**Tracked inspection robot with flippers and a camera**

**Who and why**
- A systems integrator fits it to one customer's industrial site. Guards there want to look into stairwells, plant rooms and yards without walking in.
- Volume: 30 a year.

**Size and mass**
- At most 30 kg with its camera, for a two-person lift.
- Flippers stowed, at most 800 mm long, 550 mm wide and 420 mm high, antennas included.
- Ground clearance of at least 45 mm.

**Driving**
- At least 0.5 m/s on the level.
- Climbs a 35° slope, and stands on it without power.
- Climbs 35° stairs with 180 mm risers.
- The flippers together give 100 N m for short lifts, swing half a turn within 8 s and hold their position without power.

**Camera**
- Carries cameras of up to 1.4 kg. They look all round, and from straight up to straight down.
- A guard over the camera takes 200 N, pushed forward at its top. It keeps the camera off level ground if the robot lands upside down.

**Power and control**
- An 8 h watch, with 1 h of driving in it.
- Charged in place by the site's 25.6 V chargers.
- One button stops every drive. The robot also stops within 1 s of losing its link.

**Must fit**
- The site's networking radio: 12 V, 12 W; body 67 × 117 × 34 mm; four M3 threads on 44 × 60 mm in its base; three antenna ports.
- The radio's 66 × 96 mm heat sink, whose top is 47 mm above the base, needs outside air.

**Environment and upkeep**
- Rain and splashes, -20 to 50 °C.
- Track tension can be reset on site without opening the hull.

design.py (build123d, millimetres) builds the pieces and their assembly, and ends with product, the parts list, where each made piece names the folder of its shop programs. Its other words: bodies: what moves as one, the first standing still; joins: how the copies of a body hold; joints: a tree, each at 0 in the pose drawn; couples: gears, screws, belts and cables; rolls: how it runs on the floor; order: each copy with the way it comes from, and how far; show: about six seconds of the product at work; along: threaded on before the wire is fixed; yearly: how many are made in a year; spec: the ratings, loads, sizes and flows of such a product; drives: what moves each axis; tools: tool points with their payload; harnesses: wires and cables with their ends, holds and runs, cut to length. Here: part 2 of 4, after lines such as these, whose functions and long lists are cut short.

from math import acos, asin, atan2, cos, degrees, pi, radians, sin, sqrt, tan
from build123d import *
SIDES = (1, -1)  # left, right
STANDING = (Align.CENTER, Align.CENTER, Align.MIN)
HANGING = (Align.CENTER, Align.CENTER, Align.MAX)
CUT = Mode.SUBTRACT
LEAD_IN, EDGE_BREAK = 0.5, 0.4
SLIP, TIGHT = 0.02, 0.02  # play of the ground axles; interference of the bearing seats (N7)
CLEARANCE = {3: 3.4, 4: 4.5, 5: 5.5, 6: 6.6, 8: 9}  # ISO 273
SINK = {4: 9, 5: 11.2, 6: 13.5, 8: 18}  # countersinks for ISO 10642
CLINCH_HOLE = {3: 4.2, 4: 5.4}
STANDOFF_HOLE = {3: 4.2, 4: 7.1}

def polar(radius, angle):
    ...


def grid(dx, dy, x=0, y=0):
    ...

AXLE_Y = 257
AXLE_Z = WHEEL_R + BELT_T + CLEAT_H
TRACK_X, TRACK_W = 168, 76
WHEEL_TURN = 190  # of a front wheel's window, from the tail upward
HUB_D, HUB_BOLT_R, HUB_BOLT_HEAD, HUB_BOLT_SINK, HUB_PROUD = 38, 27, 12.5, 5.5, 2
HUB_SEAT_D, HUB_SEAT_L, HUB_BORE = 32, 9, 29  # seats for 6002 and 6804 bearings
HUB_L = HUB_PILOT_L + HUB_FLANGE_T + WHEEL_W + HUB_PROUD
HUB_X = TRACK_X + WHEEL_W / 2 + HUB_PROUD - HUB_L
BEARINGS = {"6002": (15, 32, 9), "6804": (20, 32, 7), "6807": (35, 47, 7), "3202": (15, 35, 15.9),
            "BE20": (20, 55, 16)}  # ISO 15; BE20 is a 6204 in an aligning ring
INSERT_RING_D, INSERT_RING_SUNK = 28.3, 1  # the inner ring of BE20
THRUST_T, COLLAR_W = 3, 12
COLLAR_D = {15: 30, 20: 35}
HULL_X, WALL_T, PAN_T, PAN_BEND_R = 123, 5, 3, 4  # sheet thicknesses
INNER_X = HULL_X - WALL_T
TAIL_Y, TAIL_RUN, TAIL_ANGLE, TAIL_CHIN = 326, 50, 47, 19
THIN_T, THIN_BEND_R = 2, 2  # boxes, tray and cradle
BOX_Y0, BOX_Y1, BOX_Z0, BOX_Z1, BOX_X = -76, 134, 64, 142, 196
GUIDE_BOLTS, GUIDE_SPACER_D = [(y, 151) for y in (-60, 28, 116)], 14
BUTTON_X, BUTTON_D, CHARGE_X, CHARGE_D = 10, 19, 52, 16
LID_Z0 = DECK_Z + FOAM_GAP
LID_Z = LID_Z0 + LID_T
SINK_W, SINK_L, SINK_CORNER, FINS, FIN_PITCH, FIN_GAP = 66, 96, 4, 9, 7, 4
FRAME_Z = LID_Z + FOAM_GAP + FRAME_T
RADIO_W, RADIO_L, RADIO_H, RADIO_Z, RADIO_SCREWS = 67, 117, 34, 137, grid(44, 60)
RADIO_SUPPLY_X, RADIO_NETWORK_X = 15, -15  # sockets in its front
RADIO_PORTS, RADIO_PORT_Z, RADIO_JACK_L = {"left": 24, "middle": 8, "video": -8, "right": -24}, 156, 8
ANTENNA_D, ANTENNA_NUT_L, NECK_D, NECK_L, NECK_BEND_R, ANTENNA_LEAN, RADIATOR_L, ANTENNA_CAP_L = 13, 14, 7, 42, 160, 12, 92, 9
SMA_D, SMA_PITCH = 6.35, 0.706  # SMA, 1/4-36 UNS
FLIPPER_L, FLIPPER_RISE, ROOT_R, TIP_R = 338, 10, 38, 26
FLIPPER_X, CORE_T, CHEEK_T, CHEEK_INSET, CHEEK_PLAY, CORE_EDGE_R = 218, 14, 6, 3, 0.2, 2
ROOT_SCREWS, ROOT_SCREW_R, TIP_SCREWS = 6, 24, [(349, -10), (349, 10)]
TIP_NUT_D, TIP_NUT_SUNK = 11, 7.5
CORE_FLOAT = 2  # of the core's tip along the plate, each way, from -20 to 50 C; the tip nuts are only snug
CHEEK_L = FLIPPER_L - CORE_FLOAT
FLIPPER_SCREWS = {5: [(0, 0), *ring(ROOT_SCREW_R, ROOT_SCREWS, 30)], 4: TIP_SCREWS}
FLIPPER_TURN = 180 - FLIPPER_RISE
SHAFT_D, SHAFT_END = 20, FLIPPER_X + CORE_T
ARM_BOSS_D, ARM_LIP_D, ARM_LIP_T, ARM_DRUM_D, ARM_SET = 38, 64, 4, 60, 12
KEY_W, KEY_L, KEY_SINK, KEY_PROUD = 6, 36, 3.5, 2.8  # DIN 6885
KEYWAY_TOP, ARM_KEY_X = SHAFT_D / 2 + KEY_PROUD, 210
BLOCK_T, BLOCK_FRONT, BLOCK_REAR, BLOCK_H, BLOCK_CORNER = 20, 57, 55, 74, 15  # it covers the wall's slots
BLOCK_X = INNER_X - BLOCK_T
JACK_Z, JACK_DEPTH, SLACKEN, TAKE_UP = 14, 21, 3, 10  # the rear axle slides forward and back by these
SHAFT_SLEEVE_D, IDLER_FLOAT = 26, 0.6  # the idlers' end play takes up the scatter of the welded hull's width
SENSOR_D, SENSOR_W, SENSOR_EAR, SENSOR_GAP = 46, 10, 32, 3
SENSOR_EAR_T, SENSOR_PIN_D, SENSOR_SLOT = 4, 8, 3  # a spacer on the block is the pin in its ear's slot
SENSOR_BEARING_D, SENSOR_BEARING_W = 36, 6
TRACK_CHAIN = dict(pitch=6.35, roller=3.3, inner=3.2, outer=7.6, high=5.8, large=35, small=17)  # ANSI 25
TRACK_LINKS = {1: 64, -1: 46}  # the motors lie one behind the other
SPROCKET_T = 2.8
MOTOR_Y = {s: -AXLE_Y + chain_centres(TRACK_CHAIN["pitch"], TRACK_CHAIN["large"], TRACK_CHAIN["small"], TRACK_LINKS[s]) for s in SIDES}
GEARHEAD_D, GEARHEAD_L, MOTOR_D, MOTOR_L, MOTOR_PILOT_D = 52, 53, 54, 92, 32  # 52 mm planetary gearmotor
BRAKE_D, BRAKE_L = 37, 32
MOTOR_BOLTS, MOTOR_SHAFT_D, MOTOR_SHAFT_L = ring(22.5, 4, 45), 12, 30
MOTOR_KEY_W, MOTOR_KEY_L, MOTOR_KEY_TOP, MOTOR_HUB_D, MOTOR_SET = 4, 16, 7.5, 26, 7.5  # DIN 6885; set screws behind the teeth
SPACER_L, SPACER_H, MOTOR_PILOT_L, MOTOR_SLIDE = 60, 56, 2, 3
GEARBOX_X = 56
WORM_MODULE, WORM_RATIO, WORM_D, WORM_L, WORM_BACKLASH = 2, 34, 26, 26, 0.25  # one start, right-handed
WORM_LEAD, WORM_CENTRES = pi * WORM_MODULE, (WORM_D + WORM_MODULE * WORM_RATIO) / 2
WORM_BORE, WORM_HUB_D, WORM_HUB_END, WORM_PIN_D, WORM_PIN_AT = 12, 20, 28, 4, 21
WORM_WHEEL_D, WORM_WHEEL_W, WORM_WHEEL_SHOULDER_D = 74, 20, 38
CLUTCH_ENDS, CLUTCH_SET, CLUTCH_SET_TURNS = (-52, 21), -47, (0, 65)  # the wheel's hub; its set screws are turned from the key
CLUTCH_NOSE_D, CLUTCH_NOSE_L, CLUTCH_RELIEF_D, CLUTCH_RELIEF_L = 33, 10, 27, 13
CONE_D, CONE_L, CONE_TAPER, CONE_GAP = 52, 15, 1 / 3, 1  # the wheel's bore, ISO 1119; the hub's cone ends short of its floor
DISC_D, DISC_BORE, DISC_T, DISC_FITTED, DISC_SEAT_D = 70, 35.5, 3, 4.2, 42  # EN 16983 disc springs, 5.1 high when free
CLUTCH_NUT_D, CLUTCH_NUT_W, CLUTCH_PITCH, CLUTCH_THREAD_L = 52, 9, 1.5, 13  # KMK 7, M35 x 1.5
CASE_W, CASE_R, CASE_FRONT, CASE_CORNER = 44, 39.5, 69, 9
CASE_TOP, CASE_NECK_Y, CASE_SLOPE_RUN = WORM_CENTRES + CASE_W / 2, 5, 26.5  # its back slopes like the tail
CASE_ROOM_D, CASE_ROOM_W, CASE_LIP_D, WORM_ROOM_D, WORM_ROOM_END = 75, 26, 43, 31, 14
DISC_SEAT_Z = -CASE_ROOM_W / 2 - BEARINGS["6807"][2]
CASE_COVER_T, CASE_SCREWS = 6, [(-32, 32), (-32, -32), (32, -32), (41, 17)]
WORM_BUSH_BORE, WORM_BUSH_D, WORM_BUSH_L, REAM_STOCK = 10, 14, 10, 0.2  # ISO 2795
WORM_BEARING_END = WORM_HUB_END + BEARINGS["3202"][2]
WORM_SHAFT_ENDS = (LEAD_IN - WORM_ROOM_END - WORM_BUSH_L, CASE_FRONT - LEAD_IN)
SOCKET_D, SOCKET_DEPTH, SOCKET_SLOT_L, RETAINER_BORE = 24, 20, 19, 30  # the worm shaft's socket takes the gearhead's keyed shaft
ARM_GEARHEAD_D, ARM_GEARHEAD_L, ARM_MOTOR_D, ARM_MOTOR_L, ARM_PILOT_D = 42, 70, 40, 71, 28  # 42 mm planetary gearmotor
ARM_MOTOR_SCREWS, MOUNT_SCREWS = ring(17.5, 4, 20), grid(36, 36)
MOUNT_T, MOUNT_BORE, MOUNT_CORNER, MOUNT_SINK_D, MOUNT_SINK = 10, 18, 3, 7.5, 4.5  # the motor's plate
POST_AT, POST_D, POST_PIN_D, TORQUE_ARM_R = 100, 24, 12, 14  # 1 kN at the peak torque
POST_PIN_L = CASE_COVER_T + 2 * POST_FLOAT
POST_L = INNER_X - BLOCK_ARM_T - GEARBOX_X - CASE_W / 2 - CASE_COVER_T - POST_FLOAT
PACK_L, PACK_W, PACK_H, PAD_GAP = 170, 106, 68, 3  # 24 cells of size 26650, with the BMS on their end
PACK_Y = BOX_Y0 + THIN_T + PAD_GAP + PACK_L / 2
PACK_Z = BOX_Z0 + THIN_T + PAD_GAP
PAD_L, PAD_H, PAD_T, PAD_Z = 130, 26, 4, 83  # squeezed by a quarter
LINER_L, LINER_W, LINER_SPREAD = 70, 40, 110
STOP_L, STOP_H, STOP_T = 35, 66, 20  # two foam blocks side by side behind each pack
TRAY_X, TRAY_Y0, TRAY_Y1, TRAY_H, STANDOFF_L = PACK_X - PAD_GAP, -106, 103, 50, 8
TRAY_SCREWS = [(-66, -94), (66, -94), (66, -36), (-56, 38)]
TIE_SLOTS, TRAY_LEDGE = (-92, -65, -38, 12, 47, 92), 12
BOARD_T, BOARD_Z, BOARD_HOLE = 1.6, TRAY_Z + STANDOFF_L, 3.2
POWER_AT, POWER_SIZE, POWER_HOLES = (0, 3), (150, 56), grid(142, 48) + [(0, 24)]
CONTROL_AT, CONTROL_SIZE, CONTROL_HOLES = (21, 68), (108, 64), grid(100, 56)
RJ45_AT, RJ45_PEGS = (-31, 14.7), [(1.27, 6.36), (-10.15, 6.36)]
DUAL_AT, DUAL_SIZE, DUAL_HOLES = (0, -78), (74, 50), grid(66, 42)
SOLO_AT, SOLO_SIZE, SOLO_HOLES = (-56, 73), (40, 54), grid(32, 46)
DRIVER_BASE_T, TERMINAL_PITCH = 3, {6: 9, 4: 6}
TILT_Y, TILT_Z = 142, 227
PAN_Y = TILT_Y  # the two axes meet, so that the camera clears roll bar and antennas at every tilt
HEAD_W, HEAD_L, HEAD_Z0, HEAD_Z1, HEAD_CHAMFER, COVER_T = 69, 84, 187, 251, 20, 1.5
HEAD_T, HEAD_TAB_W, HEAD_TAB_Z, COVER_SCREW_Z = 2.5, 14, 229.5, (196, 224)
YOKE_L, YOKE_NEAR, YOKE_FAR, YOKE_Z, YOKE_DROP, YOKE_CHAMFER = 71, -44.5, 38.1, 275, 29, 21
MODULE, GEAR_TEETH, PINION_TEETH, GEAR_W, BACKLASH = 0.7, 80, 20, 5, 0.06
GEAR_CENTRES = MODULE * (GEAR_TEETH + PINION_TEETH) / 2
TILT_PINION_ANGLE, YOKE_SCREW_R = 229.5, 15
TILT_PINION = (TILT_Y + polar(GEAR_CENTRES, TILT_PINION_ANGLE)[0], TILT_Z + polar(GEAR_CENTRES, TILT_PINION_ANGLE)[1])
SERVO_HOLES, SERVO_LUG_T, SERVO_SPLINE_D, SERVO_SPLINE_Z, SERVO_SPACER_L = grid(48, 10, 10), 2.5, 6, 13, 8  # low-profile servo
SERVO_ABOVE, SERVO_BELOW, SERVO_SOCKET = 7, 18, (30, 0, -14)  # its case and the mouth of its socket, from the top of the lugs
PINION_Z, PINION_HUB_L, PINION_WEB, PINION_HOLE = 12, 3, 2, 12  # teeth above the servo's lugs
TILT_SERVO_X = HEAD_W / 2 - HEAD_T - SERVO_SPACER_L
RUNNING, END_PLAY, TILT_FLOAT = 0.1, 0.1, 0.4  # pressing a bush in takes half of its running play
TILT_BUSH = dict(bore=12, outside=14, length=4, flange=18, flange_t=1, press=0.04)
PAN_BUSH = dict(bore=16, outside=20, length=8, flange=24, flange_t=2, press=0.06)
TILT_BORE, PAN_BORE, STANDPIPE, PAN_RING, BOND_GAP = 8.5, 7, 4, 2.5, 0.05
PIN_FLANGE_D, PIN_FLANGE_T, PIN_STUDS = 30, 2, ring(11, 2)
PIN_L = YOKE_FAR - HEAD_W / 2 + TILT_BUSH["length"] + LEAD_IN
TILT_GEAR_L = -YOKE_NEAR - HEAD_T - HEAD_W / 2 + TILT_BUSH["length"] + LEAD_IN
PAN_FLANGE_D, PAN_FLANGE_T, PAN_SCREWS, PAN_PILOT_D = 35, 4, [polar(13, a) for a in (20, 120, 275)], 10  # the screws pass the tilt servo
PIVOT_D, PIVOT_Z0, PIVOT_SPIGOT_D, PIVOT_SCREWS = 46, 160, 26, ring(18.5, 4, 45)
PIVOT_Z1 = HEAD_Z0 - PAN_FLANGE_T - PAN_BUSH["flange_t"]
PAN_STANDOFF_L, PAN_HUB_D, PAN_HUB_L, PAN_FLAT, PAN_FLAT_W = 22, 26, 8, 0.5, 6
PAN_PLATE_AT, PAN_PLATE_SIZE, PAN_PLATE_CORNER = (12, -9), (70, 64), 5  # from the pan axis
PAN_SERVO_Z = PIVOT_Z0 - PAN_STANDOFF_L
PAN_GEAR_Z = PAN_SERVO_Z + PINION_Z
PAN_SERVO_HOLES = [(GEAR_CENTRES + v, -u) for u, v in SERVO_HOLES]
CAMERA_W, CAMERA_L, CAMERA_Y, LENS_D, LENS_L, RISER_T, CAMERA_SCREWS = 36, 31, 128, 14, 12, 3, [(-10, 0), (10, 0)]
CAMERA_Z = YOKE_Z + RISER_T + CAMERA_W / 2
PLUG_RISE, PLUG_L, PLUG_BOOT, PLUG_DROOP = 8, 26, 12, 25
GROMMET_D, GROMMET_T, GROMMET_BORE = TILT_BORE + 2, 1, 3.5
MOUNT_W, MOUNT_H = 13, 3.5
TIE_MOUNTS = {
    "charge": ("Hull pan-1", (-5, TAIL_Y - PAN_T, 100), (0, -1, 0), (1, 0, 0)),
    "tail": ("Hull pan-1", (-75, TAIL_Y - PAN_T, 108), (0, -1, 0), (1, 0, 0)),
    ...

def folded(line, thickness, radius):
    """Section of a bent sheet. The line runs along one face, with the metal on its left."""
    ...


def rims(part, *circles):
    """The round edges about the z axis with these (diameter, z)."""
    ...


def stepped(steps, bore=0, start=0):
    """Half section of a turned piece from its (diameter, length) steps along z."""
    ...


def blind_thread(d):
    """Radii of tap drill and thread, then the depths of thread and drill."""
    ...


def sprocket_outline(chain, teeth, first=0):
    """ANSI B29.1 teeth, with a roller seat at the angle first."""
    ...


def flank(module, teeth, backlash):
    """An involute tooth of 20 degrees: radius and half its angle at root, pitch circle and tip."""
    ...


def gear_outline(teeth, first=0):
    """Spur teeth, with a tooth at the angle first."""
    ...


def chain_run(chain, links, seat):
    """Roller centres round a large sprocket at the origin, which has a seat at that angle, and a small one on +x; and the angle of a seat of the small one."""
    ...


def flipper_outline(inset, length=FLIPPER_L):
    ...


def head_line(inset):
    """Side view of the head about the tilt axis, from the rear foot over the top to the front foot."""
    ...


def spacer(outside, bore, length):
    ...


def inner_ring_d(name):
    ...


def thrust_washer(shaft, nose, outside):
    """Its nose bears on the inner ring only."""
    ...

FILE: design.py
def make_flipper_core():
    """Its rim wraps the plate, so that the ground's load goes straight into the plate's edge. Its tip slides on slots as it shrinks and grows."""
    with BuildPart() as core:
        extrude(flipper_outline(0), CORE_T + CHEEK_T, dir=(0, 0, 1))
        fillet(core.faces().sort_by(Axis.Z)[-1].outer_wire().edges(), CORE_EDGE_R)
        extrude(Pos(0, 0, CORE_T) * flipper_outline(CHEEK_INSET - CHEEK_PLAY), CHEEK_T, dir=(0, 0, 1), mode=CUT)
        Hole(ARM_DRUM_D / 2)
        for width, depth in ((CLEARANCE[4], CORE_T), (TIP_NUT_D, TIP_NUT_SUNK)):
            with BuildSketch():
                with Locations(*TIP_SCREWS):
                    SlotCenterToCenter(2 * CORE_FLOAT, width)
            extrude(amount=depth, mode=CUT)
    return core.part


def make_flipper_plate():
    with BuildPart() as plate:
        extrude(flipper_outline(CHEEK_INSET, CHEEK_L), CHEEK_T, dir=(0, 0, 1))
        chamfer(plate.faces().sort_by(Axis.Z)[-1].edges(), EDGE_BREAK)
        for size, points in FLIPPER_SCREWS.items():
            with Locations(*[(x, y, CHEEK_T) for x, y in points]):
                CounterSinkHole(CLEARANCE[size] / 2, SINK[size] / 2, counter_sink_angle=90)
    return plate.part


# ================================================================ flipper gearbox

def case_outline():
    slope_foot = CASE_TOP - CASE_SLOPE_RUN * tan(radians(TAIL_ANGLE))
    with BuildSketch() as outline:
        Polygon((-CASE_R, -CASE_R), (CASE_R, -CASE_R), (CASE_R, CASE_NECK_Y), (CASE_FRONT, CASE_TOP - CASE_W), (CASE_FRONT, CASE_TOP),
                (CASE_SLOPE_RUN - CASE_R, CASE_TOP), (-CASE_R, slope_foot), align=None)
        fillet(outline.vertices().sort_by(Axis.X)[:-2], CASE_CORNER)
    return outline.sketch


def make_gearbox_case():
    """Holds worm and wheel at their centres and keeps their grease in; the tooth forces close inside it"""
    _, wheel_seat, deep = BEARINGS["6807"]
    worm_seat, bush_end = BEARINGS["3202"][1], CASE_FRONT + WORM_ROOM_END + WORM_BUSH_L
    with BuildPart() as case:
        extrude(case_outline(), CASE_W / 2, both=True)
        with Locations((0, 0, CASE_W / 2)):
            Hole(CASE_ROOM_D / 2, (CASE_W + CASE_ROOM_W) / 2)
            CounterBoreHole(CASE_LIP_D / 2, (wheel_seat - TIGHT) / 2, (CASE_W + CASE_ROOM_W) / 2 + deep)
            with Locations(*CASE_SCREWS):
                CounterBoreHole(*blind_thread(5))
        chamfer(rims(case, (CASE_ROOM_D, CASE_W / 2), (wheel_seat - TIGHT, -CASE_ROOM_W / 2)), LEAD_IN)
        with Locations(Location((CASE_FRONT, WORM_CENTRES, 0), (0, 90, 0))):
            CounterSinkHole(worm_seat / 2, worm_seat / 2 + LEAD_IN, CASE_FRONT - WORM_HUB_END, 90)
            Hole(WORM_ROOM_D / 2, CASE_FRONT + WORM_ROOM_END)
            CounterBoreHole((WORM_BUSH_D - REAM_STOCK) / 2, WORM_BUSH_D / 2, bush_end, bush_end + LEAD_IN)
            with Locations(*MOUNT_SCREWS):
                CounterBoreHole(*blind_thread(4))
    return case.part


def make_gearbox_cover():
    """Its spigot centres it in the case; its arm is the torque arm, with a slot for the post"""
    _, seat, deep = BEARINGS["6807"]
    spigot, inside = CASE_ROOM_D - 2 * SLIP, (CASE_W - CASE_ROOM_W) / 2
    with BuildPart() as cover:
        with BuildSketch() as plan:
            half = [(-CASE_R, CASE_R), (CASE_R, CASE_R), (POST_AT + TORQUE_ARM_R, TORQUE_ARM_R)]
            Polygon(*[(x, -y) for x, y in half], *reversed(half), align=None)
            fillet(plan.vertices(), CASE_CORNER)
            with Locations((POST_AT, 0)):
                SlotCenterToCenter(2, POST_PIN_D, mode=CUT)
        extrude(amount=CASE_COVER_T)
        Cylinder(spigot / 2, inside, align=HANGING)
        with Locations(Location((0, 0, -inside), (180, 0, 0))):
            CounterBoreHole(CASE_LIP_D / 2, (seat - TIGHT) / 2, deep)
        chamfer(rims(cover, (spigot, -inside), (seat - TIGHT, -inside)), LEAD_IN)
        with Locations(*CASE_SCREWS):
            Hole(CLEARANCE[5] / 2)
    return cover.part


def clutch_cone(length):
    """Half section of the cone, from the worm wheel's face on the cover's side."""
    top = WORM_WHEEL_W / 2
    with BuildSketch(Plane.XZ) as section:
        Polygon((0, top - length), ((CONE_D - CONE_TAPER * length) / 2, top - length), (CONE_D / 2, top), (0, top), align=None)
    return section.sketch


def clutch_hub_blank():
    """Nose for the set screws, thread, seat on which the case's bearing slides, cone, and shoulder and seat of the cover's bearing."""
    journal, (start, end) = BEARINGS["6807"][0] - SLIP, CLUTCH_ENDS
    with BuildPart() as hub:
        revolve(stepped([(CLUTCH_NOSE_D, CLUTCH_NOSE_L), (journal, end - start - CLUTCH_NOSE_L)], 0, start))
        revolve(clutch_cone(CONE_L - CONE_GAP))
        Cylinder(WORM_WHEEL_SHOULDER_D / 2, CASE_ROOM_W / 2 - 2 * END_PLAY, align=STANDING)
        with Locations((0, 0, end)):
            CounterBoreHole(SHAFT_D / 2, CLUTCH_RELIEF_D / 2, CLUTCH_RELIEF_L)
        chamfer(rims(hub, (CLUTCH_NOSE_D, start), (SHAFT_D, start), (journal, start + CLUTCH_NOSE_L), (journal, end), (CLUTCH_RELIEF_D, end)), LEAD_IN)
    return hub.part


def make_clutch_hub():
    """Keyed to the flipper shaft. Disc springs press the worm wheel onto its greased cone, which slips when the robot lands on its flippers.
    The nut is set for 135 N m and locked"""
    blank, (start, end) = clutch_hub_blank(), CLUTCH_ENDS
    with BuildPart() as hub:
        add(blank)
        with Locations((0, 0, start)):
            Box(KEYWAY_TOP, KEY_W, end - start, align=(Align.MIN, Align.CENTER, Align.MIN), mode=CUT)
        with Locations(*[Rot(0, 0, turn) * radial(0, CLUTCH_SET) for turn in CLUTCH_SET_TURNS]):
            Cylinder(2.5, CLUTCH_NOSE_D, align=STANDING, mode=CUT)  # M5
    return hub.part


def make_clutch_washer():
    """Seat of the disc springs; it presses on the worm wheel through the bearing's inner ring"""
    return thrust_washer(BEARINGS["6807"][0], WORM_WHEEL_SHOULDER_D, DISC_SEAT_D)


def worm_shaft_blank():
    """Journal for the bush, seat of the worm, seat of the bearing, and the socket, whose back is the bearing's shoulder."""
    start, end = WORM_SHAFT_ENDS
    journal, seat, race = WORM_BUSH_BORE - 3 * SLIP, WORM_BORE - SLIP, BEARINGS["3202"][0] + TIGHT / 2
    with BuildPart() as shaft:
        revolve(stepped([(journal, -WORM_L / 2 - start), (seat, WORM_L / 2 + WORM_HUB_END), (race, WORM_BEARING_END - WORM_HUB_END),
                         (SOCKET_D, end - WORM_BEARING_END)], 0, start))
        chamfer(rims(shaft, (journal, start), (seat, -WORM_L / 2), (race, WORM_HUB_END), (SOCKET_D, end)), LEAD_IN)
        chamfer(rims(shaft, (SOCKET_D, WORM_BEARING_END)), 2)
    return shaft.part


def make_worm_shaft():
    """The gearhead's key drives it by the slot in its socket; the worm's pin hole is reamed with the worm in place"""
    blank, end = worm_shaft_blank(), WORM_SHAFT_ENDS[1]
    with BuildPart() as shaft:
        add(blank)
        with Locations((0, 0, end)):
            CounterSinkHole(MOTOR_SHAFT_D / 2, MOTOR_SHAFT_D / 2 + LEAD_IN, SOCKET_DEPTH, 90)
        with BuildSketch(Plane.YZ.offset(MOTOR_SHAFT_D / 2 - 1)):
            with Locations((0, end)):
                SlotOverall(2 * SOCKET_SLOT_L, MOTOR_KEY_W, 90)
        extrude(amount=SOCKET_D, mode=CUT)
        with Locations(BESIDE_KEY * radial(0, WORM_PIN_AT)):
            Hole(WORM_PIN_D / 2)
    return shaft.part


def make_bearing_retainer():
    """Leads the worm's forward thrust from the outer ring of its bearing into the motor's plate"""
    return spacer(BEARINGS["3202"][1] - 0.2, RETAINER_BORE, CASE_FRONT - WORM_BEARING_END - END_PLAY)


def make_motor_plate():
    """It is screwed to the gearhead first, and tightened on the case once the shaft has centred it in the socket"""
    with BuildPart() as plate:
        with BuildSketch():
            RectangleRounded(CASE_W, CASE_W, MOUNT_CORNER)
        extrude(amount=MOUNT_T)
        with Locations(Rot(180, 0, 0)):
            CounterBoreHole(MOUNT_BORE / 2, (ARM_PILOT_D + RUNNING) / 2, MOTOR_PILOT_L + LEAD_IN)
        with Locations(*[(x, y, MOUNT_T) for x, y in ARM_MOTOR_SCREWS]):
            CounterBoreHole(CLEARANCE[4] / 2, MOUNT_SINK_D / 2, MOUNT_SINK)
        with Locations(*MOUNT_SCREWS):
            Hole(CLEARANCE[4] / 2)
    return plate.part


def make_torque_post():
    """Stands on the drive block; its pin lies in the slot of the torque arm"""
    pin = POST_PIN_D - RUNNING
    with BuildPart() as post:
        revolve(stepped([(pin, POST_PIN_L), (POST_D, POST_L)], 0, -POST_PIN_L))
        chamfer(rims(post, (pin, -POST_PIN_L), (POST_D, 0), (POST_D, POST_L)), LEAD_IN)
        with Locations(Pos(0, 0, POST_L)):
            CounterBoreHole(*blind_thread(8))
    return post.part


# ================================================================ tray and boards

def make_tray():
    """Carries the electronics; its sides keep the packs in their boxes"""
    line = [(-TRAY_X, TRAY_H), (-TRAY_X, 0), (TRAY_X, 0), (TRAY_X, TRAY_H)]
    with BuildPart() as tray:
        extrude(Plane.XZ.offset(-TRAY_Y0) * folded(line, THIN_T, THIN_BEND_R), TRAY_Y1 - TRAY_Y0, dir=(0, 1, 0))
        with Locations(*TRAY_SCREWS):
            Hole(CLEARANCE[4] / 2)
        with Locations(*BOARD_POSTS, *DRIVER_NUTS):
            Hole(CLINCH_HOLE[3] / 2)
        with BuildSketch():  # windows under the boards
            for at, (wide, long) in ((POWER_AT, POWER_SIZE), (CONTROL_AT, CONTROL_SIZE)):
                with Locations(at):
                    RectangleRounded(wide - 2 * TRAY_LEDGE, long - 2 * TRAY_LEDGE, 5)
        extrude(amount=THIN_T, mode=CUT)
        with BuildSketch(Plane.YZ):  # for cable ties
            with Locations(*[(y, TRAY_H - 6) for y in TIE_SLOTS]):
                SlotOverall(10, 4)
        extrude(amount=TRAY_X, both=True, mode=CUT)
    return tray.part


def foam_pad(long, wide, thickness):
    with BuildPart() as pad:
        with BuildSketch():
            RectangleRounded(long, wide, 3)
        extrude(amount=thickness)
    return pad.part


def make_battery_pad():
    return foam_pad(PAD_L, PAD_H, PAD_T)


def make_battery_liner():
    """Under, over and ahead of a pack; it runs on across the edge of the wall's window"""
    return foam_pad(LINER_L, LINER_W, PAD_T)


def make_battery_stop():
    return foam_pad(STOP_L, STOP_H, STOP_T)


def bare_board(size, holes):
    with BuildPart() as board:
        with BuildSketch():
            Rectangle(*size)
        extrude(amount=BOARD_T)
        with Locations(*holes):
            Hole(BOARD_HOLE / 2)
    return board.part


def make_power_board():
    return bare_board(POWER_SIZE, POWER_HOLES)


def make_control_board():
    return bare_board(CONTROL_SIZE, CONTROL_HOLES + shifted(RJ45_PEGS, RJ45_AT))


def shifted(points, by):
    return [(x + by[0], y + by[1]) for x, y in points]


BOARD_POSTS = shifted(POWER_HOLES, POWER_AT) + shifted(CONTROL_HOLES, CONTROL_AT)
DRIVER_NUTS = shifted(DUAL_HOLES, DUAL_AT) + shifted(SOLO_HOLES, SOLO_AT)


# ================================================================ pan and tilt

def make_pan_housing():
    spigot, length = PIVOT_SPIGOT_D - 0.3, PIVOT_Z1 - PIVOT_Z0
    with BuildPart() as housing:
        revolve(stepped([(PIVOT_D, LID_Z0 - PIVOT_Z0), (spigot, PIVOT_Z1 - LID_Z0)], PAN_BUSH["outside"]))
        chamfer(rims(housing, (PIVOT_D, 0), (spigot, length), (PAN_BUSH["outside"], 0), (PAN_BUSH["outside"], length)), LEAD_IN)
        with Locations(*PIVOT_SCREWS):
            Hole(2)
    return housing.part


def make_pan_tube():
    """Its pilot stands above the head's floor, so that rain drains past it"""
    journal, pilot, length = PAN_BUSH["bore"] - RUNNING, PAN_PILOT_D - 0.3, HEAD_Z0 - PAN_FLANGE_T - PAN_GEAR_Z + PAN_HUB_L
    with BuildPart() as tube:
        revolve(stepped([(journal, length), (PAN_FLANGE_D, PAN_FLANGE_T), (pilot, HEAD_T + STANDPIPE)], PAN_BORE))
        chamfer(rims(tube, (journal, 0), (PAN_BORE, 0), (PAN_BORE, length + PAN_FLANGE_T + HEAD_T + STANDPIPE)), LEAD_IN)
        with Locations(*PAN_SCREWS):
            Hole(1.5)
        with Locations((journal / 2, 0, PAN_HUB_L / 2)):  # flat for the gear's set screw
            Box(2 * PAN_FLAT, journal, PAN_FLAT_W, mode=CUT)
    return tube.part


def make_tilt_trunnion():
    """Bonded into the tilt gear with retaining compound; the camera's lead passes through it"""
    seat, journal = TILT_BUSH["bore"] - BOND_GAP, TILT_BUSH["bore"] - RUNNING
    shoulder = -YOKE_NEAR - HEAD_T - HEAD_W / 2 - TILT_BUSH["flange_t"] - TILT_FLOAT
    with BuildPart() as trunnion:
        revolve(stepped([(seat, GEAR_W), (TILT_BUSH["flange"], shoulder - GEAR_W), (journal, TILT_GEAR_L - shoulder)], TILT_BORE))
        chamfer(rims(trunnion, (TILT_BORE, 0), (TILT_BORE, TILT_GEAR_L), (seat, 0), (journal, TILT_GEAR_L)), 0.4)
    return trunnion.part


def make_tilt_pin():
    """The far pivot. It goes in from outside, and its flange is nutted to two studs of the bracket"""
    journal = TILT_BUSH["bore"] - RUNNING
    with BuildPart() as pin:
        revolve(stepped([(PIN_FLANGE_D, PIN_FLANGE_T), (journal, PIN_L)], 0, -PIN_FLANGE_T))
        chamfer(rims(pin, (journal, PIN_L), (PIN_FLANGE_D, -PIN_FLANGE_T)), LEAD_IN)
        with Locations(*PIN_STUDS):
            Hole(CLEARANCE[3] / 2)
    return pin.part


def make_head_frame():
    """Floor and side walls of the head, with two tabs for the cover. Its origin lies on the tilt axis."""
    x, y, floor, top = HEAD_W / 2, HEAD_L / 2 - COVER_T, HEAD_Z0 - TILT_Z, HEAD_Z1 - TILT_Z
    pinion = polar(GEAR_CENTRES, TILT_PINION_ANGLE)
    with BuildPart() as frame:
        extrude(Plane.XZ * folded([(-x, top), (-x, floor), (x, floor), (x, top)], HEAD_T, HEAD_T), y, both=True)
        with BuildSketch(Plane.YZ) as outline:
            Polygon(*head_line(COVER_T + 0.3), align=None)
            fillet(outline.vertices().sort_by(Axis.Y)[2:], 2)
        extrude(amount=HEAD_W, both=True, mode=Mode.INTERSECT)
        with Locations(*[(0, s * y, floor) for s in SIDES]):  # bend reliefs
            Box(HEAD_TAB_W + 2 * HEAD_T, 12, 2 * HEAD_T, mode=CUT)
        tabs = [(-y, HEAD_TAB_Z - TILT_Z), (-y, floor), (y, floor), (y, HEAD_TAB_Z - TILT_Z)]
        extrude(Plane.YZ * folded(tabs, HEAD_T, HEAD_T), HEAD_TAB_W / 2, both=True)
        with Locations(*[Location((0, 0, z - TILT_Z), (90, 0, 0)) for z in COVER_SCREW_Z]):
            Hole(CLINCH_HOLE[3] / 2)
        with Locations(Rot(0, 90, 0)):
            Hole(TILT_BUSH["outside"] / 2)
        with BuildSketch(Plane.YZ.offset(-x)):
            with Locations(pinion):
                Circle(PINION_HOLE / 2)
                with Locations(*SERVO_HOLES):
                    Circle(CLEARANCE[3] / 2)
        extrude(amount=HEAD_T, mode=CUT)
        with Locations((0, PAN_Y - TILT_Y, floor)):
            Hole(PAN_PILOT_D / 2)
            with Locations(*PAN_SCREWS):
                Hole(CLEARANCE[3] / 2)
    return frame.part


def make_head_cover():
    with BuildPart() as cover:
        extrude(Plane.YZ * folded(head_line(0), COVER_T, COVER_T), HEAD_W / 2, both=True)
        with Locations(*[Location((0, 0, z - TILT_Z), (90, 0, 0)) for z in COVER_SCREW_Z]):
            Hole(CLEARANCE[3] / 2)
    return cover.part


def make_tilt_bracket():
    top = YOKE_Z - TILT_Z
    line = [(YOKE_FAR, -YOKE_DROP), (YOKE_FAR, top), (YOKE_NEAR, top), (YOKE_NEAR, -YOKE_DROP)]
    with BuildPart() as bracket:
        extrude(Plane.XZ * folded(line, HEAD_T, HEAD_T), YOKE_L / 2, both=True)
        chamfer(bracket.edges().filter_by(Axis.X).group_by(Axis.Z)[0], YOKE_CHAMFER)
        with BuildSketch(Plane.YZ.offset(YOKE_NEAR)):
            Circle(GROMMET_D / 2)
            with PolarLocations(YOKE_SCREW_R, 4):
                Circle(CLEARANCE[3] / 2)
        extrude(amount=HEAD_T, mode=CUT)
        with Locations(Plane.YZ.offset(YOKE_FAR)):
            Hole(TILT_BUSH["bore"] / 2 + 0.2, HEAD_T)
            with Locations(*PIN_STUDS):
                Hole(1.5, HEAD_T)
        with Locations(*shifted(CAMERA_SCREWS, (0, CAMERA_Y - TILT_Y))):
            Hole(CLEARANCE[3] / 2)
    return bracket.part


def make_camera_riser():
    with BuildPart() as riser:
        with BuildSketch():
            RectangleRounded(CAMERA_W - 4, CAMERA_L - 7, 3)
        extrude(amount=RISER_T)
        with Locations(*CAMERA_SCREWS):
            Hole(CLEARANCE[3] / 2)
    return riser.part


def make_pan_plate():
    """Hangs the pan servo beside its gear"""
    with BuildPart() as plate:
        with BuildSketch():
            with Locations(PAN_PLATE_AT):
                RectangleRounded(*PAN_PLATE_SIZE, PAN_PLATE_CORNER)
            Circle(PAN_BUSH["flange"] / 2 + 0.2, mode=CUT)
            with Locations(*PIVOT_SCREWS):
                Circle(CLEARANCE[4] / 2, mode=CUT)
            with Locations(*PAN_SERVO_HOLES):
                Circle(STANDOFF_HOLE[3] / 2, mode=CUT)
        extrude(amount=THIN_T)
    return plate.part


# ================================================================ standard parts

def screw(standard, d, length):
    key = {"ISO4762": {3: 2.5, 4: 3, 5: 4, 6: 5}, "ISO4026": {3: 1.5, 4: 2, 5: 2.5, 6: 3}}.get(standard, {3: 2, 4: 2.5, 5: 3, 6: 4, 8: 5})[d]
    with BuildPart() as part:
        Cylinder(d / 2, length, align=HANGING)
        chamfer(rims(part, (d, -length)), 0.1 * d)
        top = 0
        if standard == "ISO4762":
            top = d
            Cylinder({3: 5.5, 4: 7, 5: 8.5, 6: 10}[d] / 2, top, align=STANDING)
        elif standard == "ISO7380":
            top, head = 0.55 * d, {3: 5.7, 4: 7.6, 5: 9.5, 6: 10.5}[d] / 2
            with BuildSketch(Plane.XZ):
                with BuildLine():
                    Polyline((0.45 * head, top), (0, top), (0, 0), (head, 0), (head, 0.15 * top))
                    RadiusArc((head, 0.15 * top), (0.45 * head, top), -head)
                make_face()
            revolve()
        elif standard == "ISO10642":
            Cone(d / 2, 1.12 * d, 0.62 * d, align=HANGING)
        if standard == "ISO4017":
            extrude(hexagon(ACROSS_FLATS[d]), {5: 3.5, 6: 4, 8: 5.3}[d])
        else:
            extrude(Pos(0, 0, top) * hexagon(key), -0.35 * d, mode=CUT)
    return part.part


ACROSS_FLATS = {3: 5.5, 4: 7, 5: 8, 6: 10, 8: 13}


def hexagon(flats, bore=0):
    with BuildSketch() as outline:
        RegularPolygon(flats / 2, 6, major_radius=False)
        if bore:
            Circle(bore / 2, mode=CUT)
    return outline.sketch


def lug_screw(length):
    with BuildPart() as part:
        with BuildSketch(Plane.XZ):
            Polygon((0, -length), (0.1, -length), (1.5, 3.6 - length), (1.5, -1.5), (3, 0), (0, 0), align=None)
        revolve()
        extrude(hexagon(2), -1.2, mode=CUT)
    return part.part


def lock_nut(d):
    body, high = {3: (2.4, 4), 4: (3.2, 5), 5: (4.7, 6.2), 8: (6.8, 9.2)}[d]
    with BuildPart() as nut:
        extrude(hexagon(ACROSS_FLATS[d], d), body)
        revolve(stepped([(0.9 * ACROSS_FLATS[d], high)], d))
    return nut.part


def panel_nut(d, flats, high):
    with BuildPart() as nut:
        extrude(hexagon(flats, d), high)
    return nut.part


def turned(steps, bore=0, start=0):
    with BuildPart() as part:
        revolve(stepped(steps, bore, start))
    return part.part


def washer(d):
    bore, outside = {4: (4.3, 9), 5: (5.3, 10), 6: (6.4, 12), 8: (8.4, 16)}[d]
    return turned([(outside, WASHER_T[d])], bore)


WASHER_T = {4: 0.8, 5: 1, 6: 1.6, 8: 1.6}  # ISO 7089
WIDE_WASHER_T = {6: 1.6}  # ISO 7093


def wide_washer(d):
    return turned([(3 * d, WIDE_WASHER_T[d])], d + 0.4)


def make_pan_seal():
    """O-ring between the two bushes, squeezed by a fifth."""
    with BuildPart() as seal:
        Torus((PAN_BUSH["bore"] + PAN_RING) / 2, PAN_RING / 2)
    return seal.part


def make_grommet():
    """Grips the camera's lead; its sleeve lines the tilt trunnion's bore."""
    with BuildPart() as grommet:
        revolve(stepped([(TILT_BORE, TILT_GEAR_L), (GROMMET_D, HEAD_T), (GROMMET_D + 2, GROMMET_T)], GROMMET_BORE, -HEAD_T - TILT_GEAR_L))
        with Locations((0, 0, -HEAD_T - 2)):
            Cylinder(TILT_BORE / 2 - GROMMET_T, TILT_GEAR_L, align=HANGING, mode=CUT)
    return grommet.part


def clinch_nut(d):
    return turned([(CLINCH_HOLE[d], 0.9), {3: (6.3, 1.5), 4: (7.9, 2)}[d]], d, -0.9)


def bearing_rings(name):
    bore, outside, width = BEARINGS[name]
    return turned([(inner_ring_d(name), width)], bore), turned([(outside, width)], inner_ring_d(name) + 0.5)


def aligning_rings():
    """Inner ring, and outer ring with its aligning ring; the spherical seat allows 2 degrees."""
    bore, outside, width = BEARINGS["BE20"]
    return turned([(INSERT_RING_D, width - 2 * INSERT_RING_SUNK)], bore, INSERT_RING_SUNK), turned([(outside, width)], INSERT_RING_D + 0.5)


def flanged_bush(bore, outside, length, flange, flange_t, press):
    with BuildPart() as bush:
        revolve(stepped([(outside + press, length), (flange, flange_t)], bore, -length))
        chamfer(rims(bush, (outside + press, -length), (bore, flange_t)), 0.4)
    return bush.part


def make_pan_bush():
    return flanged_bush(**PAN_BUSH)


def make_tilt_bush():
    return flanged_bush(**TILT_BUSH)


def collar(shaft):
    with BuildPart() as part:
        revolve(stepped([(COLLAR_D[shaft], COLLAR_W)], shaft))
        chamfer(rims(part, (COLLAR_D[shaft], 0), (COLLAR_D[shaft], COLLAR_W)), 0.8)
        with Locations(Pos(0, 0, COLLAR_W / 2) * Rot(0, 90, 0)):
            Cylinder(3, shaft, align=STANDING, mode=CUT)
    return part.part


def parallel_key(length):
    with BuildPart() as key:
        with BuildSketch(Plane.YZ):
            SlotOverall(length, KEY_W, 90)
        extrude(amount=KEY_W)
    return key.part


def make_disc_spring():
    """As fitted; its inner edge stands on z = 0."""
    rise = DISC_FITTED - DISC_T
    with BuildPart() as spring:
        with BuildSketch(Plane.XZ):
            Polygon((DISC_BORE / 2, 0), (DISC_D / 2, rise), (DISC_D / 2, DISC_FITTED), (DISC_BORE / 2, DISC_T), align=None)
        revolve()
    return spring.part


def make_clutch_nut():
    with BuildPart() as nut:
        revolve(stepped([(CLUTCH_NUT_D, CLUTCH_NUT_W)], BEARINGS["6807"][0]))
        chamfer(rims(nut, (CLUTCH_NUT_D, 0), (CLUTCH_NUT_D, CLUTCH_NUT_W)), LEAD_IN)
        with PolarLocations(CLUTCH_NUT_D / 2, 4):
            Box(4, 5, CLUTCH_NUT_W, align=STANDING, mode=CUT)
    return nut.part


def dowel_pin(d, length):
    with BuildPart() as pin:
        Cylinder(d / 2, length, align=STANDING)
        chamfer(pin.edges().filter_by(GeomType.CIRCLE), 0.1 * d)
    return pin.part


def roller_chain(chain, links, seat):
    rollers, _ = chain_run(chain, links, seat)
    with BuildPart() as part:
        with BuildSketch(Plane.XY.offset(chain["inner"] / 2), Plane.XY.offset(-chain["outer"] / 2)):
            with Locations(*rollers):
                Circle(chain["high"] / 2)
            with Locations(*[Location((a + b) / 2, degrees(atan2((b - a).Y, (b - a).X))) for a, b in zip(rollers, rollers[1:] + rollers[:1])]):
                Rectangle(chain["pitch"] / 2, chain["high"] * 0.7)
        extrude(amount=(chain["outer"] - chain["inner"]) / 2)
        with Locations(*rollers):
            Cylinder(chain["roller"] / 2, chain["inner"])
    return part.part


# ================================================================ bought units

def make_track_motor():
    """Brake, motor and gearhead. Without current the brake holds 12.8 N m at the wheel, where a slope of 35 degrees asks 7.2."""
    with BuildPart() as motor:
        revolve(stepped([(BRAKE_D, BRAKE_L), (MOTOR_D, MOTOR_L), (GEARHEAD_D, GEARHEAD_L), (MOTOR_PILOT_D, MOTOR_PILOT_L)], 0, -GEARHEAD_L - MOTOR_L - BRAKE_L))
        chamfer(rims(motor, (MOTOR_D, -GEARHEAD_L - MOTOR_L)), 2)
        Hole(MOTOR_SHAFT_D / 2 + 0.03, 15)
        with Locations(*MOTOR_BOLTS):
            Hole(2.5, 12)
    return motor.part


def gearhead_shaft():
    with BuildPart() as shaft:
        revolve(stepped([(MOTOR_SHAFT_D, MOTOR_SHAFT_L + 14.9)], 0, -14.9))
        with BuildSketch(Plane.YZ):  # its key
            with Locations((0, MOTOR_SHAFT_L - 1 - MOTOR_KEY_L / 2)):
                SlotOverall(MOTOR_KEY_L, MOTOR_KEY_W, 90)
        extrude(amount=MOTOR_KEY_TOP)
    return shaft.part


def make_track_motor_shaft():
    return gearhead_shaft()


def make_motor_sprocket():
    with BuildPart() as sprocket:
        extrude(sprocket_outline(TRACK_CHAIN, TRACK_CHAIN["small"]), 1.4, both=True)
        Cylinder(MOTOR_HUB_D / 2, 11.5, align=HANGING)
        Hole(MOTOR_SHAFT_D / 2)
        Box(MOTOR_KEY_TOP + 0.3, MOTOR_KEY_W, MOTOR_SHAFT_L, align=(Align.MIN, Align.CENTER, Align.CENTER), mode=CUT)
        with Locations(radial(MOTOR_KEY_TOP, -MOTOR_SET), BESIDE_KEY * radial(0, -MOTOR_SET)):
            Cylinder(2.5, MOTOR_HUB_D, align=STANDING, mode=CUT)
    return sprocket.part


def make_wheel_sprocket():
    with BuildPart() as sprocket:
        extrude(sprocket_outline(TRACK_CHAIN, TRACK_CHAIN["large"]), SPROCKET_T, dir=(0, 0, 1))
        Hole(HUB_D / 2)
        with PolarLocations(HUB_BOLT_R, 3):
            Hole(CLEARANCE[5] / 2)
    return sprocket.part

def make_flipper_motor():
    """177 mN m at 6 A and 6940 rpm. The gearhead passes 72 % and the worm stage 44 %: 82 N m at 4.6 rpm on the flipper shaft."""
    with BuildPart() as motor:
        revolve(stepped([(ARM_MOTOR_D, ARM_MOTOR_L), (ARM_GEARHEAD_D, ARM_GEARHEAD_L), (ARM_PILOT_D, MOTOR_PILOT_L)], 0, -ARM_GEARHEAD_L - ARM_MOTOR_L))
        chamfer(rims(motor, (ARM_MOTOR_D, -ARM_GEARHEAD_L - ARM_MOTOR_L)), 1)
        Hole(MOTOR_SHAFT_D / 2 + 0.03, 15)
        with Locations(*ARM_MOTOR_SCREWS):
            Hole(2, 10)
    return motor.part


def make_flipper_motor_shaft():
    return gearhead_shaft()


def make_worm():
    """Its lead angle of 4.4 degrees locks it against the wheel. In the middle a crest points along -y."""
    root, tip = WORM_D / 2 - 1.25 * WORM_MODULE, WORM_D / 2 + WORM_MODULE
    side = [(r, WORM_LEAD / 4 + (r - WORM_D / 2) * tan(radians(20))) for r in (root, tip + 1)]
    with BuildPart() as groove:
        with BuildLine():
            Helix(WORM_LEAD, WORM_LEAD, WORM_D / 2)
        with BuildSketch(Plane.XZ):
            Polygon(*[(r, -z) for r, z in side], *reversed(side), align=None)
        sweep(is_frenet=True)
    with BuildPart() as worm:
        revolve(stepped([(2 * tip, WORM_L), (WORM_HUB_D, WORM_HUB_END - WORM_L / 2)], WORM_BORE, -WORM_L / 2))
        for turn in range(-3, 3):
            with Locations(Location((0, 0, turn * WORM_LEAD), (0, 0, 90))):
                add(groove.part, mode=CUT)
        with Locations(BESIDE_KEY * radial(0, WORM_PIN_AT)):
            Hole(WORM_PIN_D / 2)
    return worm.part


def make_worm_wheel():
    """Throated, and bored for the clutch's cone. Each gap is cut as by a disc cutter that leans at the lead angle"""
    cutter_axis, lead_angle = Axis((WORM_CENTRES + 6 * WORM_MODULE, 0, 0), (0, 1, 0)), degrees(atan2(WORM_MODULE, WORM_D))
    with BuildPart() as gap:
        with BuildSketch():
            with BuildLine():
                sides = [[Vector(polar(r, way * (180 / WORM_RATIO - half))) for r, half in flank(WORM_MODULE, WORM_RATIO, WORM_BACKLASH)] for way in SIDES]
                for points in sides:
                    ThreePointArc(*points)
                Line(sides[0][0], sides[1][0])
                Polyline(sides[0][2], *[2 * tip - pitch for _, pitch, tip in sides], sides[1][2])
            make_face()
        revolve(axis=cutter_axis)
    with BuildPart() as wheel:
        shoulder = (WORM_WHEEL_SHOULDER_D, (CASE_ROOM_W - WORM_WHEEL_W) / 2)
        revolve(stepped([shoulder, (WORM_WHEEL_D, WORM_WHEEL_W)], BEARINGS["6807"][0] + 2 * RUNNING, -CASE_ROOM_W / 2))
        revolve(clutch_cone(CONE_L), mode=CUT)
        Torus(WORM_CENTRES, WORM_D / 2 - WORM_MODULE - 0.1, mode=CUT)
        with PolarLocations(0, WORM_RATIO, 90 - FLIPPER_RISE):
            add(gap.part, rotation=(-lead_angle, 0, 0), mode=CUT)
    return wheel.part


def make_angle_sensor():
    """It rides on the shaft, and its slotted ear slides on a pin, so that it follows the axle's skew"""
    with BuildPart() as sensor:
        with BuildSketch():
            with Locations((SENSOR_EAR / 2, 0)):
                SlotCenterToCenter(SENSOR_EAR + SENSOR_SLOT, 2 * SENSOR_PIN_D)
            with Locations((SENSOR_EAR, 0)):
                SlotCenterToCenter(SENSOR_SLOT, SENSOR_PIN_D + RUNNING, mode=CUT)
        extrude(amount=SENSOR_EAR_T)
        Cylinder(SENSOR_D / 2, SENSOR_W, align=STANDING)
        Hole(14.05)
        with Locations((0, 0, SENSOR_W / 2)):
            Cylinder((SENSOR_BEARING_D + RUNNING) / 2, SENSOR_BEARING_W + RUNNING, mode=CUT)
    return sensor.part


def make_sensor_rotor():
    with BuildPart() as rotor:
        revolve(stepped([(28, SENSOR_W + 7)], SHAFT_D))
        revolve(stepped([(SENSOR_BEARING_D, SENSOR_BEARING_W)], SHAFT_D, (SENSOR_W - SENSOR_BEARING_W) / 2))
        with Locations(Pos(0, 0, SENSOR_W + 3.5) * Rot(0, 90, 0)):
            Cylinder(1.5, SHAFT_D, align=STANDING, mode=CUT)
    return rotor.part


def make_battery():
    with BuildPart() as pack:
        Box(PACK_L, PACK_H, PACK_W, align=STANDING)
        fillet(pack.edges(), 4)
    return pack.part


def motor_driver(size, holes, poles):
    """Heat plate, board, finned sink, screw terminals toward +y and a signal socket."""
    wide, long = size
    with BuildPart() as driver:
        with BuildSketch():
            RectangleRounded(wide, long, 3)
        extrude(amount=DRIVER_BASE_T)
        Box(wide - 16, long, 7, align=STANDING)
        with Locations((0, long / 2 - 5, 0)):
            Box(poles * TERMINAL_PITCH[poles], 10, 19, align=STANDING)
            with Locations((0, 0, 19)), GridLocations(TERMINAL_PITCH[poles], 0, poles, 1):
                Hole(2, 2)
        with GridLocations(4, 0, (wide - 16) // 4, 1):
            Box(1.5, long - 28, 20, align=STANDING)
        with Locations((0, 5 - long / 2, 0)):
            Box(10, 6, 14, align=STANDING)
        with Locations(*holes):
            Hole(CLEARANCE[3] / 2)
    return driver.part


def make_power_button():
    """The button lies sunk in a guard ring."""
    with BuildPart() as button:
        revolve(stepped([(16, 12), (BUTTON_D, 14), (30, 7)], 0, -26))
        with Locations((0, 0, 7)):
            Hole(11.5, 5)
        fillet(rims(button, (30, 7), (23, 7)), 1)
        Cylinder(7, 4, align=STANDING)
    return button.part


def make_charge_socket():
    """With its fluted sealing cap."""
    with BuildPart() as socket:
        revolve(stepped([(12, 5), (CHARGE_D, 10), (24, 2), (18, 2), (22, 10)], 0, -15))
        chamfer(rims(socket, (22, 14)), 1)
        with Locations((0, 0, 4)), PolarLocations(11.5, 12):
            Cylinder(1.2, 10, align=STANDING, mode=CUT)
    return socket.part


def make_radio():
    top = FRAME_Z - RADIO_Z
    with BuildPart() as radio:
        with BuildSketch():
            RectangleRounded(RADIO_W, RADIO_L, 3)
        extrude(amount=RADIO_H)
        chamfer(radio.edges().group_by(Axis.Z)[0], 1.5)
        with BuildSketch():
            RectangleRounded(SINK_W, SINK_L, SINK_CORNER)
        extrude(amount=top)
        with BuildSketch(Plane.XY.offset(top)):  # long grooves, shorter beside the screws, then a cross bar and short grooves
            for k in range(FINS):
                x, outer = (k - FINS // 2) * FIN_PITCH, abs(k - FINS // 2) > 2
                with Locations((x, 7.5 if outer else 10.5)):
                    RectangleRounded(FIN_GAP, 51 if outer else 71, 1)
                with Locations((x, -39)):
                    RectangleRounded(FIN_GAP, 14, 1)
        extrude(amount=-6, mode=CUT)
        with Locations(*[(x, y, top) for x, y in grid(49, 64, 0, 8)]):
            Hole(3, 3)
        with Locations(*[Location((x, RADIO_L / 2, RADIO_PORT_Z - RADIO_Z), (-90, 0, 0)) for x in RADIO_PORTS.values()]):
            Cylinder(SMA_D / 2, RADIO_JACK_L, align=STANDING)
        with Locations(Location((RADIO_SUPPLY_X, -RADIO_L / 2, RADIO_PORT_Z - RADIO_Z), (90, 0, 0))):  # M8 socket
            Cylinder(4, RADIO_JACK_L, align=STANDING)
        with Locations((RADIO_NETWORK_X, -RADIO_L / 2, RADIO_PORT_Z - RADIO_Z)):  # RJ45 socket
            Box(16, 2 * RADIO_JACK_L, 14)
        with Locations(*RADIO_SCREWS):
            Hole(1.5, 8)
    return radio.part


def make_bulkhead():
    """SMA jack-to-jack feed-through; its hexagon lies under the lid."""
    with BuildPart() as bulkhead:
        revolve(stepped([(SMA_D, 21.5)], 0, -9))
        extrude(hexagon(9.5), -2.5)
    return bulkhead.part


def make_antenna():
    bend = ANTENNA_NUT_L + NECK_L
    radiator = Pos(0, NECK_BEND_R, bend) * Rot(-ANTENNA_LEAN, 0, 0) * Pos(0, -NECK_BEND_R, -0.5)
    seam = turned([(ANTENNA_D + 1, 0.6)], ANTENNA_D - 1)
    with BuildPart() as antenna:
        with BuildLine(Plane.YZ):
            Line((0, ANTENNA_NUT_L), (0, bend))
            JernArc((0, bend), (0, 1), NECK_BEND_R, -ANTENNA_LEAN)
        with BuildSketch(Plane.XY.offset(ANTENNA_NUT_L)):
            Circle(NECK_D / 2)
        sweep()
        Cylinder(ANTENNA_D / 2, ANTENNA_NUT_L, align=STANDING)
        with Locations(radiator):
            Cylinder(ANTENNA_D / 2, RADIATOR_L, align=STANDING)
        fillet([e for e in antenna.edges().filter_by(GeomType.CIRCLE) if abs(e.radius - ANTENNA_D / 2) < 0.01], 2)
        with Locations(radiator * Pos(0, 0, RADIATOR_L - ANTENNA_CAP_L)):  # seam of the end cap
            add(seam, mode=CUT)
        with PolarLocations(ANTENNA_D / 2 + 0.3, 12, 15):  # grip flutes
            Cylinder(0.8, ANTENNA_NUT_L, align=STANDING, mode=CUT)
        Hole(SMA_D / 2, 5)
    return antenna.part


def make_servo():
    """Its origin lies on the output axis, in the top of the lugs."""
    with BuildPart() as servo:
        with Locations((10, 0, -SERVO_BELOW)):
            Box(40, 20, SERVO_BELOW + SERVO_ABOVE, align=STANDING)
        fillet(servo.edges().filter_by(Axis.Z), 1.5)
        with Locations((10, 0, 0)):
            Box(54, 18, SERVO_LUG_T, align=HANGING)
        with Locations(SERVO_SOCKET):
            Box(5, 8.2, 5, align=(Align.MAX, Align.CENTER, Align.CENTER), mode=CUT)
        Cylinder(5.5, 8.5, align=STANDING)
        with Locations((0, 0, 8.5)):
            Hole(SERVO_SPLINE_D / 2 + 0.03, 6)
        with Locations(*SERVO_HOLES):
            Hole(CLEARANCE[3] / 2)
    return servo.part


def make_servo_output():
    return turned([(SERVO_SPLINE_D, SERVO_SPLINE_Z - 2.6)], 3, 2.6)


def make_pinion():
    with BuildPart() as pinion:
        extrude(Pos(0, 0, PINION_Z) * gear_outline(PINION_TEETH, 180 / PINION_TEETH), GEAR_W, dir=(0, 0, 1))
        revolve(stepped([(10, PINION_HUB_L)], 0, PINION_Z - PINION_HUB_L))
        Hole(SERVO_SPLINE_D / 2, SERVO_SPLINE_Z)  # 25-tooth servo spline
        with Locations((0, 0, PINION_Z + GEAR_W)):
            CounterBoreHole(1.6, 3.1, PINION_Z + GEAR_W - SERVO_SPLINE_Z - PINION_WEB)
    return pinion.part


def make_pan_gear():
    boss = PIVOT_Z0 - PAN_BUSH["flange_t"] - END_PLAY - PAN_GEAR_Z
    with BuildPart() as gear:
        revolve(stepped([(PAN_HUB_D, PAN_HUB_L), (PAN_HUB_D - 2, boss)], PAN_BUSH["bore"], -PAN_HUB_L))
        chamfer(rims(gear, (PAN_HUB_D, -PAN_HUB_L), (PAN_BUSH["bore"], boss)), LEAD_IN)
        with BuildSketch():
            add(gear_outline(GEAR_TEETH))
            Circle(PAN_BUSH["bore"] / 2, mode=CUT)
        extrude(amount=GEAR_W)
        with Locations(Pos(0, 0, -PAN_HUB_L / 2) * Rot(0, 90, 0)):
            Cylinder(2, PAN_HUB_D, align=STANDING, mode=CUT)
    return gear.part


def make_tilt_gear():
    with BuildPart() as gear:
        extrude(gear_outline(GEAR_TEETH), GEAR_W, dir=(0, 0, 1))
        Hole(TILT_BUSH["bore"] / 2)
        with PolarLocations(YOKE_SCREW_R, 4):
            Hole(1.5)
    return gear.part


def make_camera():
    """It looks along -y."""
    with BuildPart() as camera:
        Box(CAMERA_W, CAMERA_L, CAMERA_W)
        fillet(camera.edges().filter_by(Axis.Y), 2.5)
        chamfer(camera.edges().group_by(Axis.Y)[0], 0.8)
        with BuildSketch(Plane.XZ.offset(CAMERA_L / 2 - 11)):  # seam behind the front cap
            Rectangle(CAMERA_W + 2, CAMERA_W + 2)
            RectangleRounded(CAMERA_W - 1, CAMERA_W - 1, 2, mode=CUT)
        extrude(amount=0.5, mode=CUT)
        with Locations(Location((0, -CAMERA_L / 2, 0), (90, 0, 0))):
            Cylinder(LENS_D / 2 + 2.5, 4, align=STANDING)
            Cylinder(LENS_D / 2 - 1, LENS_L, align=STANDING)
            with Locations((0, 0, LENS_L)):
                Cylinder(LENS_D / 2, 5, align=HANGING)
                Cone(3, LENS_D / 2 - 1.5, 1.5, align=HANGING, mode=CUT)
            with Locations(*grid(CAMERA_W - 8, CAMERA_W - 8)):
                Hole(1.7, 1)
        with Locations(Location((0, CAMERA_L / 2, PLUG_RISE), (-90, 0, 0))):
            Cylinder(5, 12, align=STANDING)
        with Locations(*[Location((s * CAMERA_W / 2, -CAMERA_L / 2 + 5, z), (0, 90 * s, 0)) for s in SIDES for z in (-10, 10)]):  # the cap's side screws
            Hole(1.7, 1)
        with Locations(*[(x, y, -CAMERA_W / 2) for x, y in CAMERA_SCREWS]):
            Hole(1.5, 7)
    return camera.part


def make_camera_plug():
    """Elbow plug for video and supply; the lead leaves along its -x."""
    with BuildPart() as plug:
        revolve(stepped([(14, 12), (10, PLUG_L - 19), (12, 13)]))
        fillet(rims(plug, (12, PLUG_L + 6)), 3)
        with Locations(Location((0, 0, PLUG_L), (0, -90, 0))):
            Cone(4.5, 3, PLUG_BOOT, align=STANDING)
        Hole(5, 10)
    return plug.part


def make_tie_mount():
    with BuildPart() as mount:
        Box(MOUNT_W, MOUNT_W, 1, align=STANDING)
        Box(7, 5, MOUNT_H, align=STANDING)
        with Locations((0, 0, 1)):
            Box(4, MOUNT_W, 1.5, align=STANDING, mode=CUT)
    return mount.part


# ================================================================ places

def outward(side, x, y, z=AXLE_Z, turn=0):
    """At x from the middle on that side, z pointing outward; x is turned from the tail upward."""
    return Location(Plane((side * x, y, z), (0, *polar(1, turn)), (side, 0, 0)))


def inward(side, x, y, z=AXLE_Z, turn=0):
    return outward(side, x, y, z, turn) * FLIP


def radial(radius, z):
    """A set screw's place on a hub."""
    return Pos(radius, 0, z) * Rot(0, 90, 0)


def each(places, points, z=0):
    return [place * Pos(x, y, z) for place in places for x, y in points]


FLIP = Rot(180, 0, 0)
BESIDE_KEY = Rot(0, 0, -90)
HALF_TURNS = [Rot(0, 0, 0), Rot(0, 0, 180)]
TRACKS = [Pos(s * TRACK_X, 0, AXLE_Z) for s in SIDES]
FRONT = [outward(s, 0, -AXLE_Y, turn=WHEEL_TURN) for s in SIDES]
REAR = [outward(s, 0, AXLE_Y, turn=WHEEL_TURN + 45) for s in SIDES]
AXLE = [outward(s, 0, -AXLE_Y) for s in SIDES]
BLOCKS = [outward(s, 0, AXLE_Y) for s in SIDES]
ARMS = [outward(s, 0, AXLE_Y, turn=FLIPPER_TURN) for s in SIDES]
MOTORS = [outward(s, 0, MOTOR_Y[s]) for s in SIDES]
MOTOR_SHAFTS = [outward(s, 0, MOTOR_Y[s], turn=chain_run(TRACK_CHAIN, TRACK_LINKS[s], WHEEL_TURN)[1]) for s in SIDES]
GEARBOX = outward(-1, GEARBOX_X, AXLE_Y, turn=180)
WORM = GEARBOX * Pos(0, WORM_CENTRES, 0) * Rot(0, 90, 0)  # z points forward, to the motor
WORM_WHEEL = ARMS[1] * Pos(0, 0, GEARBOX_X)
CLUTCH_SCREWS = [WORM_WHEEL * Rot(0, 0, turn) * radial(SHAFT_D / 2 + (0 if turn else KEY_W - KEY_SINK) + 6, CLUTCH_SET) for turn in CLUTCH_SET_TURNS]
DISC_SEAT = WORM_WHEEL * Pos(0, 0, DISC_SEAT_Z) * FLIP  # z points away from the case
GEARBOX_BEARINGS = [GEARBOX * turn * Pos(0, 0, CASE_ROOM_W / 2) for turn in (FLIP, Location())]  # in the case, in the cover
ARM_MOTOR = WORM * Pos(0, 0, CASE_FRONT + MOUNT_T) * FLIP
SERVOS = [Location((GEAR_CENTRES, PAN_Y, PAN_SERVO_Z), (0, 0, -90)), outward(-1, TILT_SERVO_X, *TILT_PINION)]
PINIONS = [Pos(GEAR_CENTRES, PAN_Y, PAN_SERVO_Z), outward(-1, TILT_SERVO_X, *TILT_PINION, TILT_PINION_ANGLE - 180)]
COVER_SCREWS = [Location((0, TILT_Y + s * HEAD_L / 2, z), (-90 * s, 0, 0)) for s in SIDES for z in COVER_SCREW_Z]
JACKS = [Location((s * (BLOCK_X + BLOCK_T / 2), TAIL_Y, AXLE_Z + k * JACK_Z), (-90, 0, 0)) for s in SIDES for k in SIDES]
HUB_END = HUB_X + HUB_L
REAR_RING_X = (HUB_X + HUB_SEAT_L - BEARINGS["6804"][2], HUB_END - HUB_SEAT_L)
FRONT_COLLAR_X = (HUB_X - THRUST_T - COLLAR_W, HUB_END + THRUST_T)
REAR_COLLAR_X = REAR_RING_X[0] - THRUST_T - IDLER_FLOAT - COLLAR_W
FRONT_COLLARS = [a * Pos(0, 0, x) for x in FRONT_COLLAR_X for a in AXLE]
REAR_COLLARS = [a * Pos(0, 0, REAR_COLLAR_X) for a in ARMS]
LINERS = [Location((s * (INNER_X + LINER_L / 2), y, z), (turn, 0, 0)) for s in SIDES for y, z, turn in (
    *[(PACK_Y + k * LINER_SPREAD / 2, z, turn) for z, turn in ((BOX_Z0 + THIN_T, 0), (BOX_Z1 - THIN_T, 180)) for k in SIDES],
    (BOX_Y0 + THIN_T, PACK_Z + PACK_H / 2, -90))]  # floor, roof, front end
SENSOR_X = BLOCK_X - SENSOR_GAP
SENSOR_ROTOR = inward(1, SENSOR_X, AXLE_Y, turn=135)
SENSOR_PIN = inward(1, BLOCK_X, AXLE_Y + SENSOR_EAR)
CAMERA_PLUG = Location((0, CAMERA_Y + CAMERA_L / 2 + 2, CAMERA_Z + PLUG_RISE), (-90, 0, -PLUG_DROOP))
MOUNTS = {name: Location(Plane(at, way, facing)) for name, (_, at, facing, way) in TIE_MOUNTS.items()}


def along(places, *distances):
    return [place * Pos(0, 0, x) for x in distances for place in places]


if __name__ == "__main__":
    def copies(places, piece):
        return [place * piece for place in places]

    front_inner, front_outer = bearing_rings("6002")
    rear_inner, rear_outer = bearing_rings("6804")
    gearbox_inner, gearbox_outer = bearing_rings("6807")
    worm_inner, worm_outer = bearing_rings("3202")
    block_inner, block_outer = aligning_rings()
    lid_top, lid_under, tilt_axis = Pos(0, 0, LID_Z), Pos(0, 0, LID_Z0), Pos(0, TILT_Y, TILT_Z)
    boxes = [Pos(0, (BOX_Y0 + BOX_Y1) / 2, (BOX_Z0 + BOX_Z1) / 2) * turn * Pos(HULL_X, 0, 0) for turn in HALF_TURNS]
    walls = [outward(s, 0, y, z) for s in SIDES for y, z in GUIDE_BOLTS]
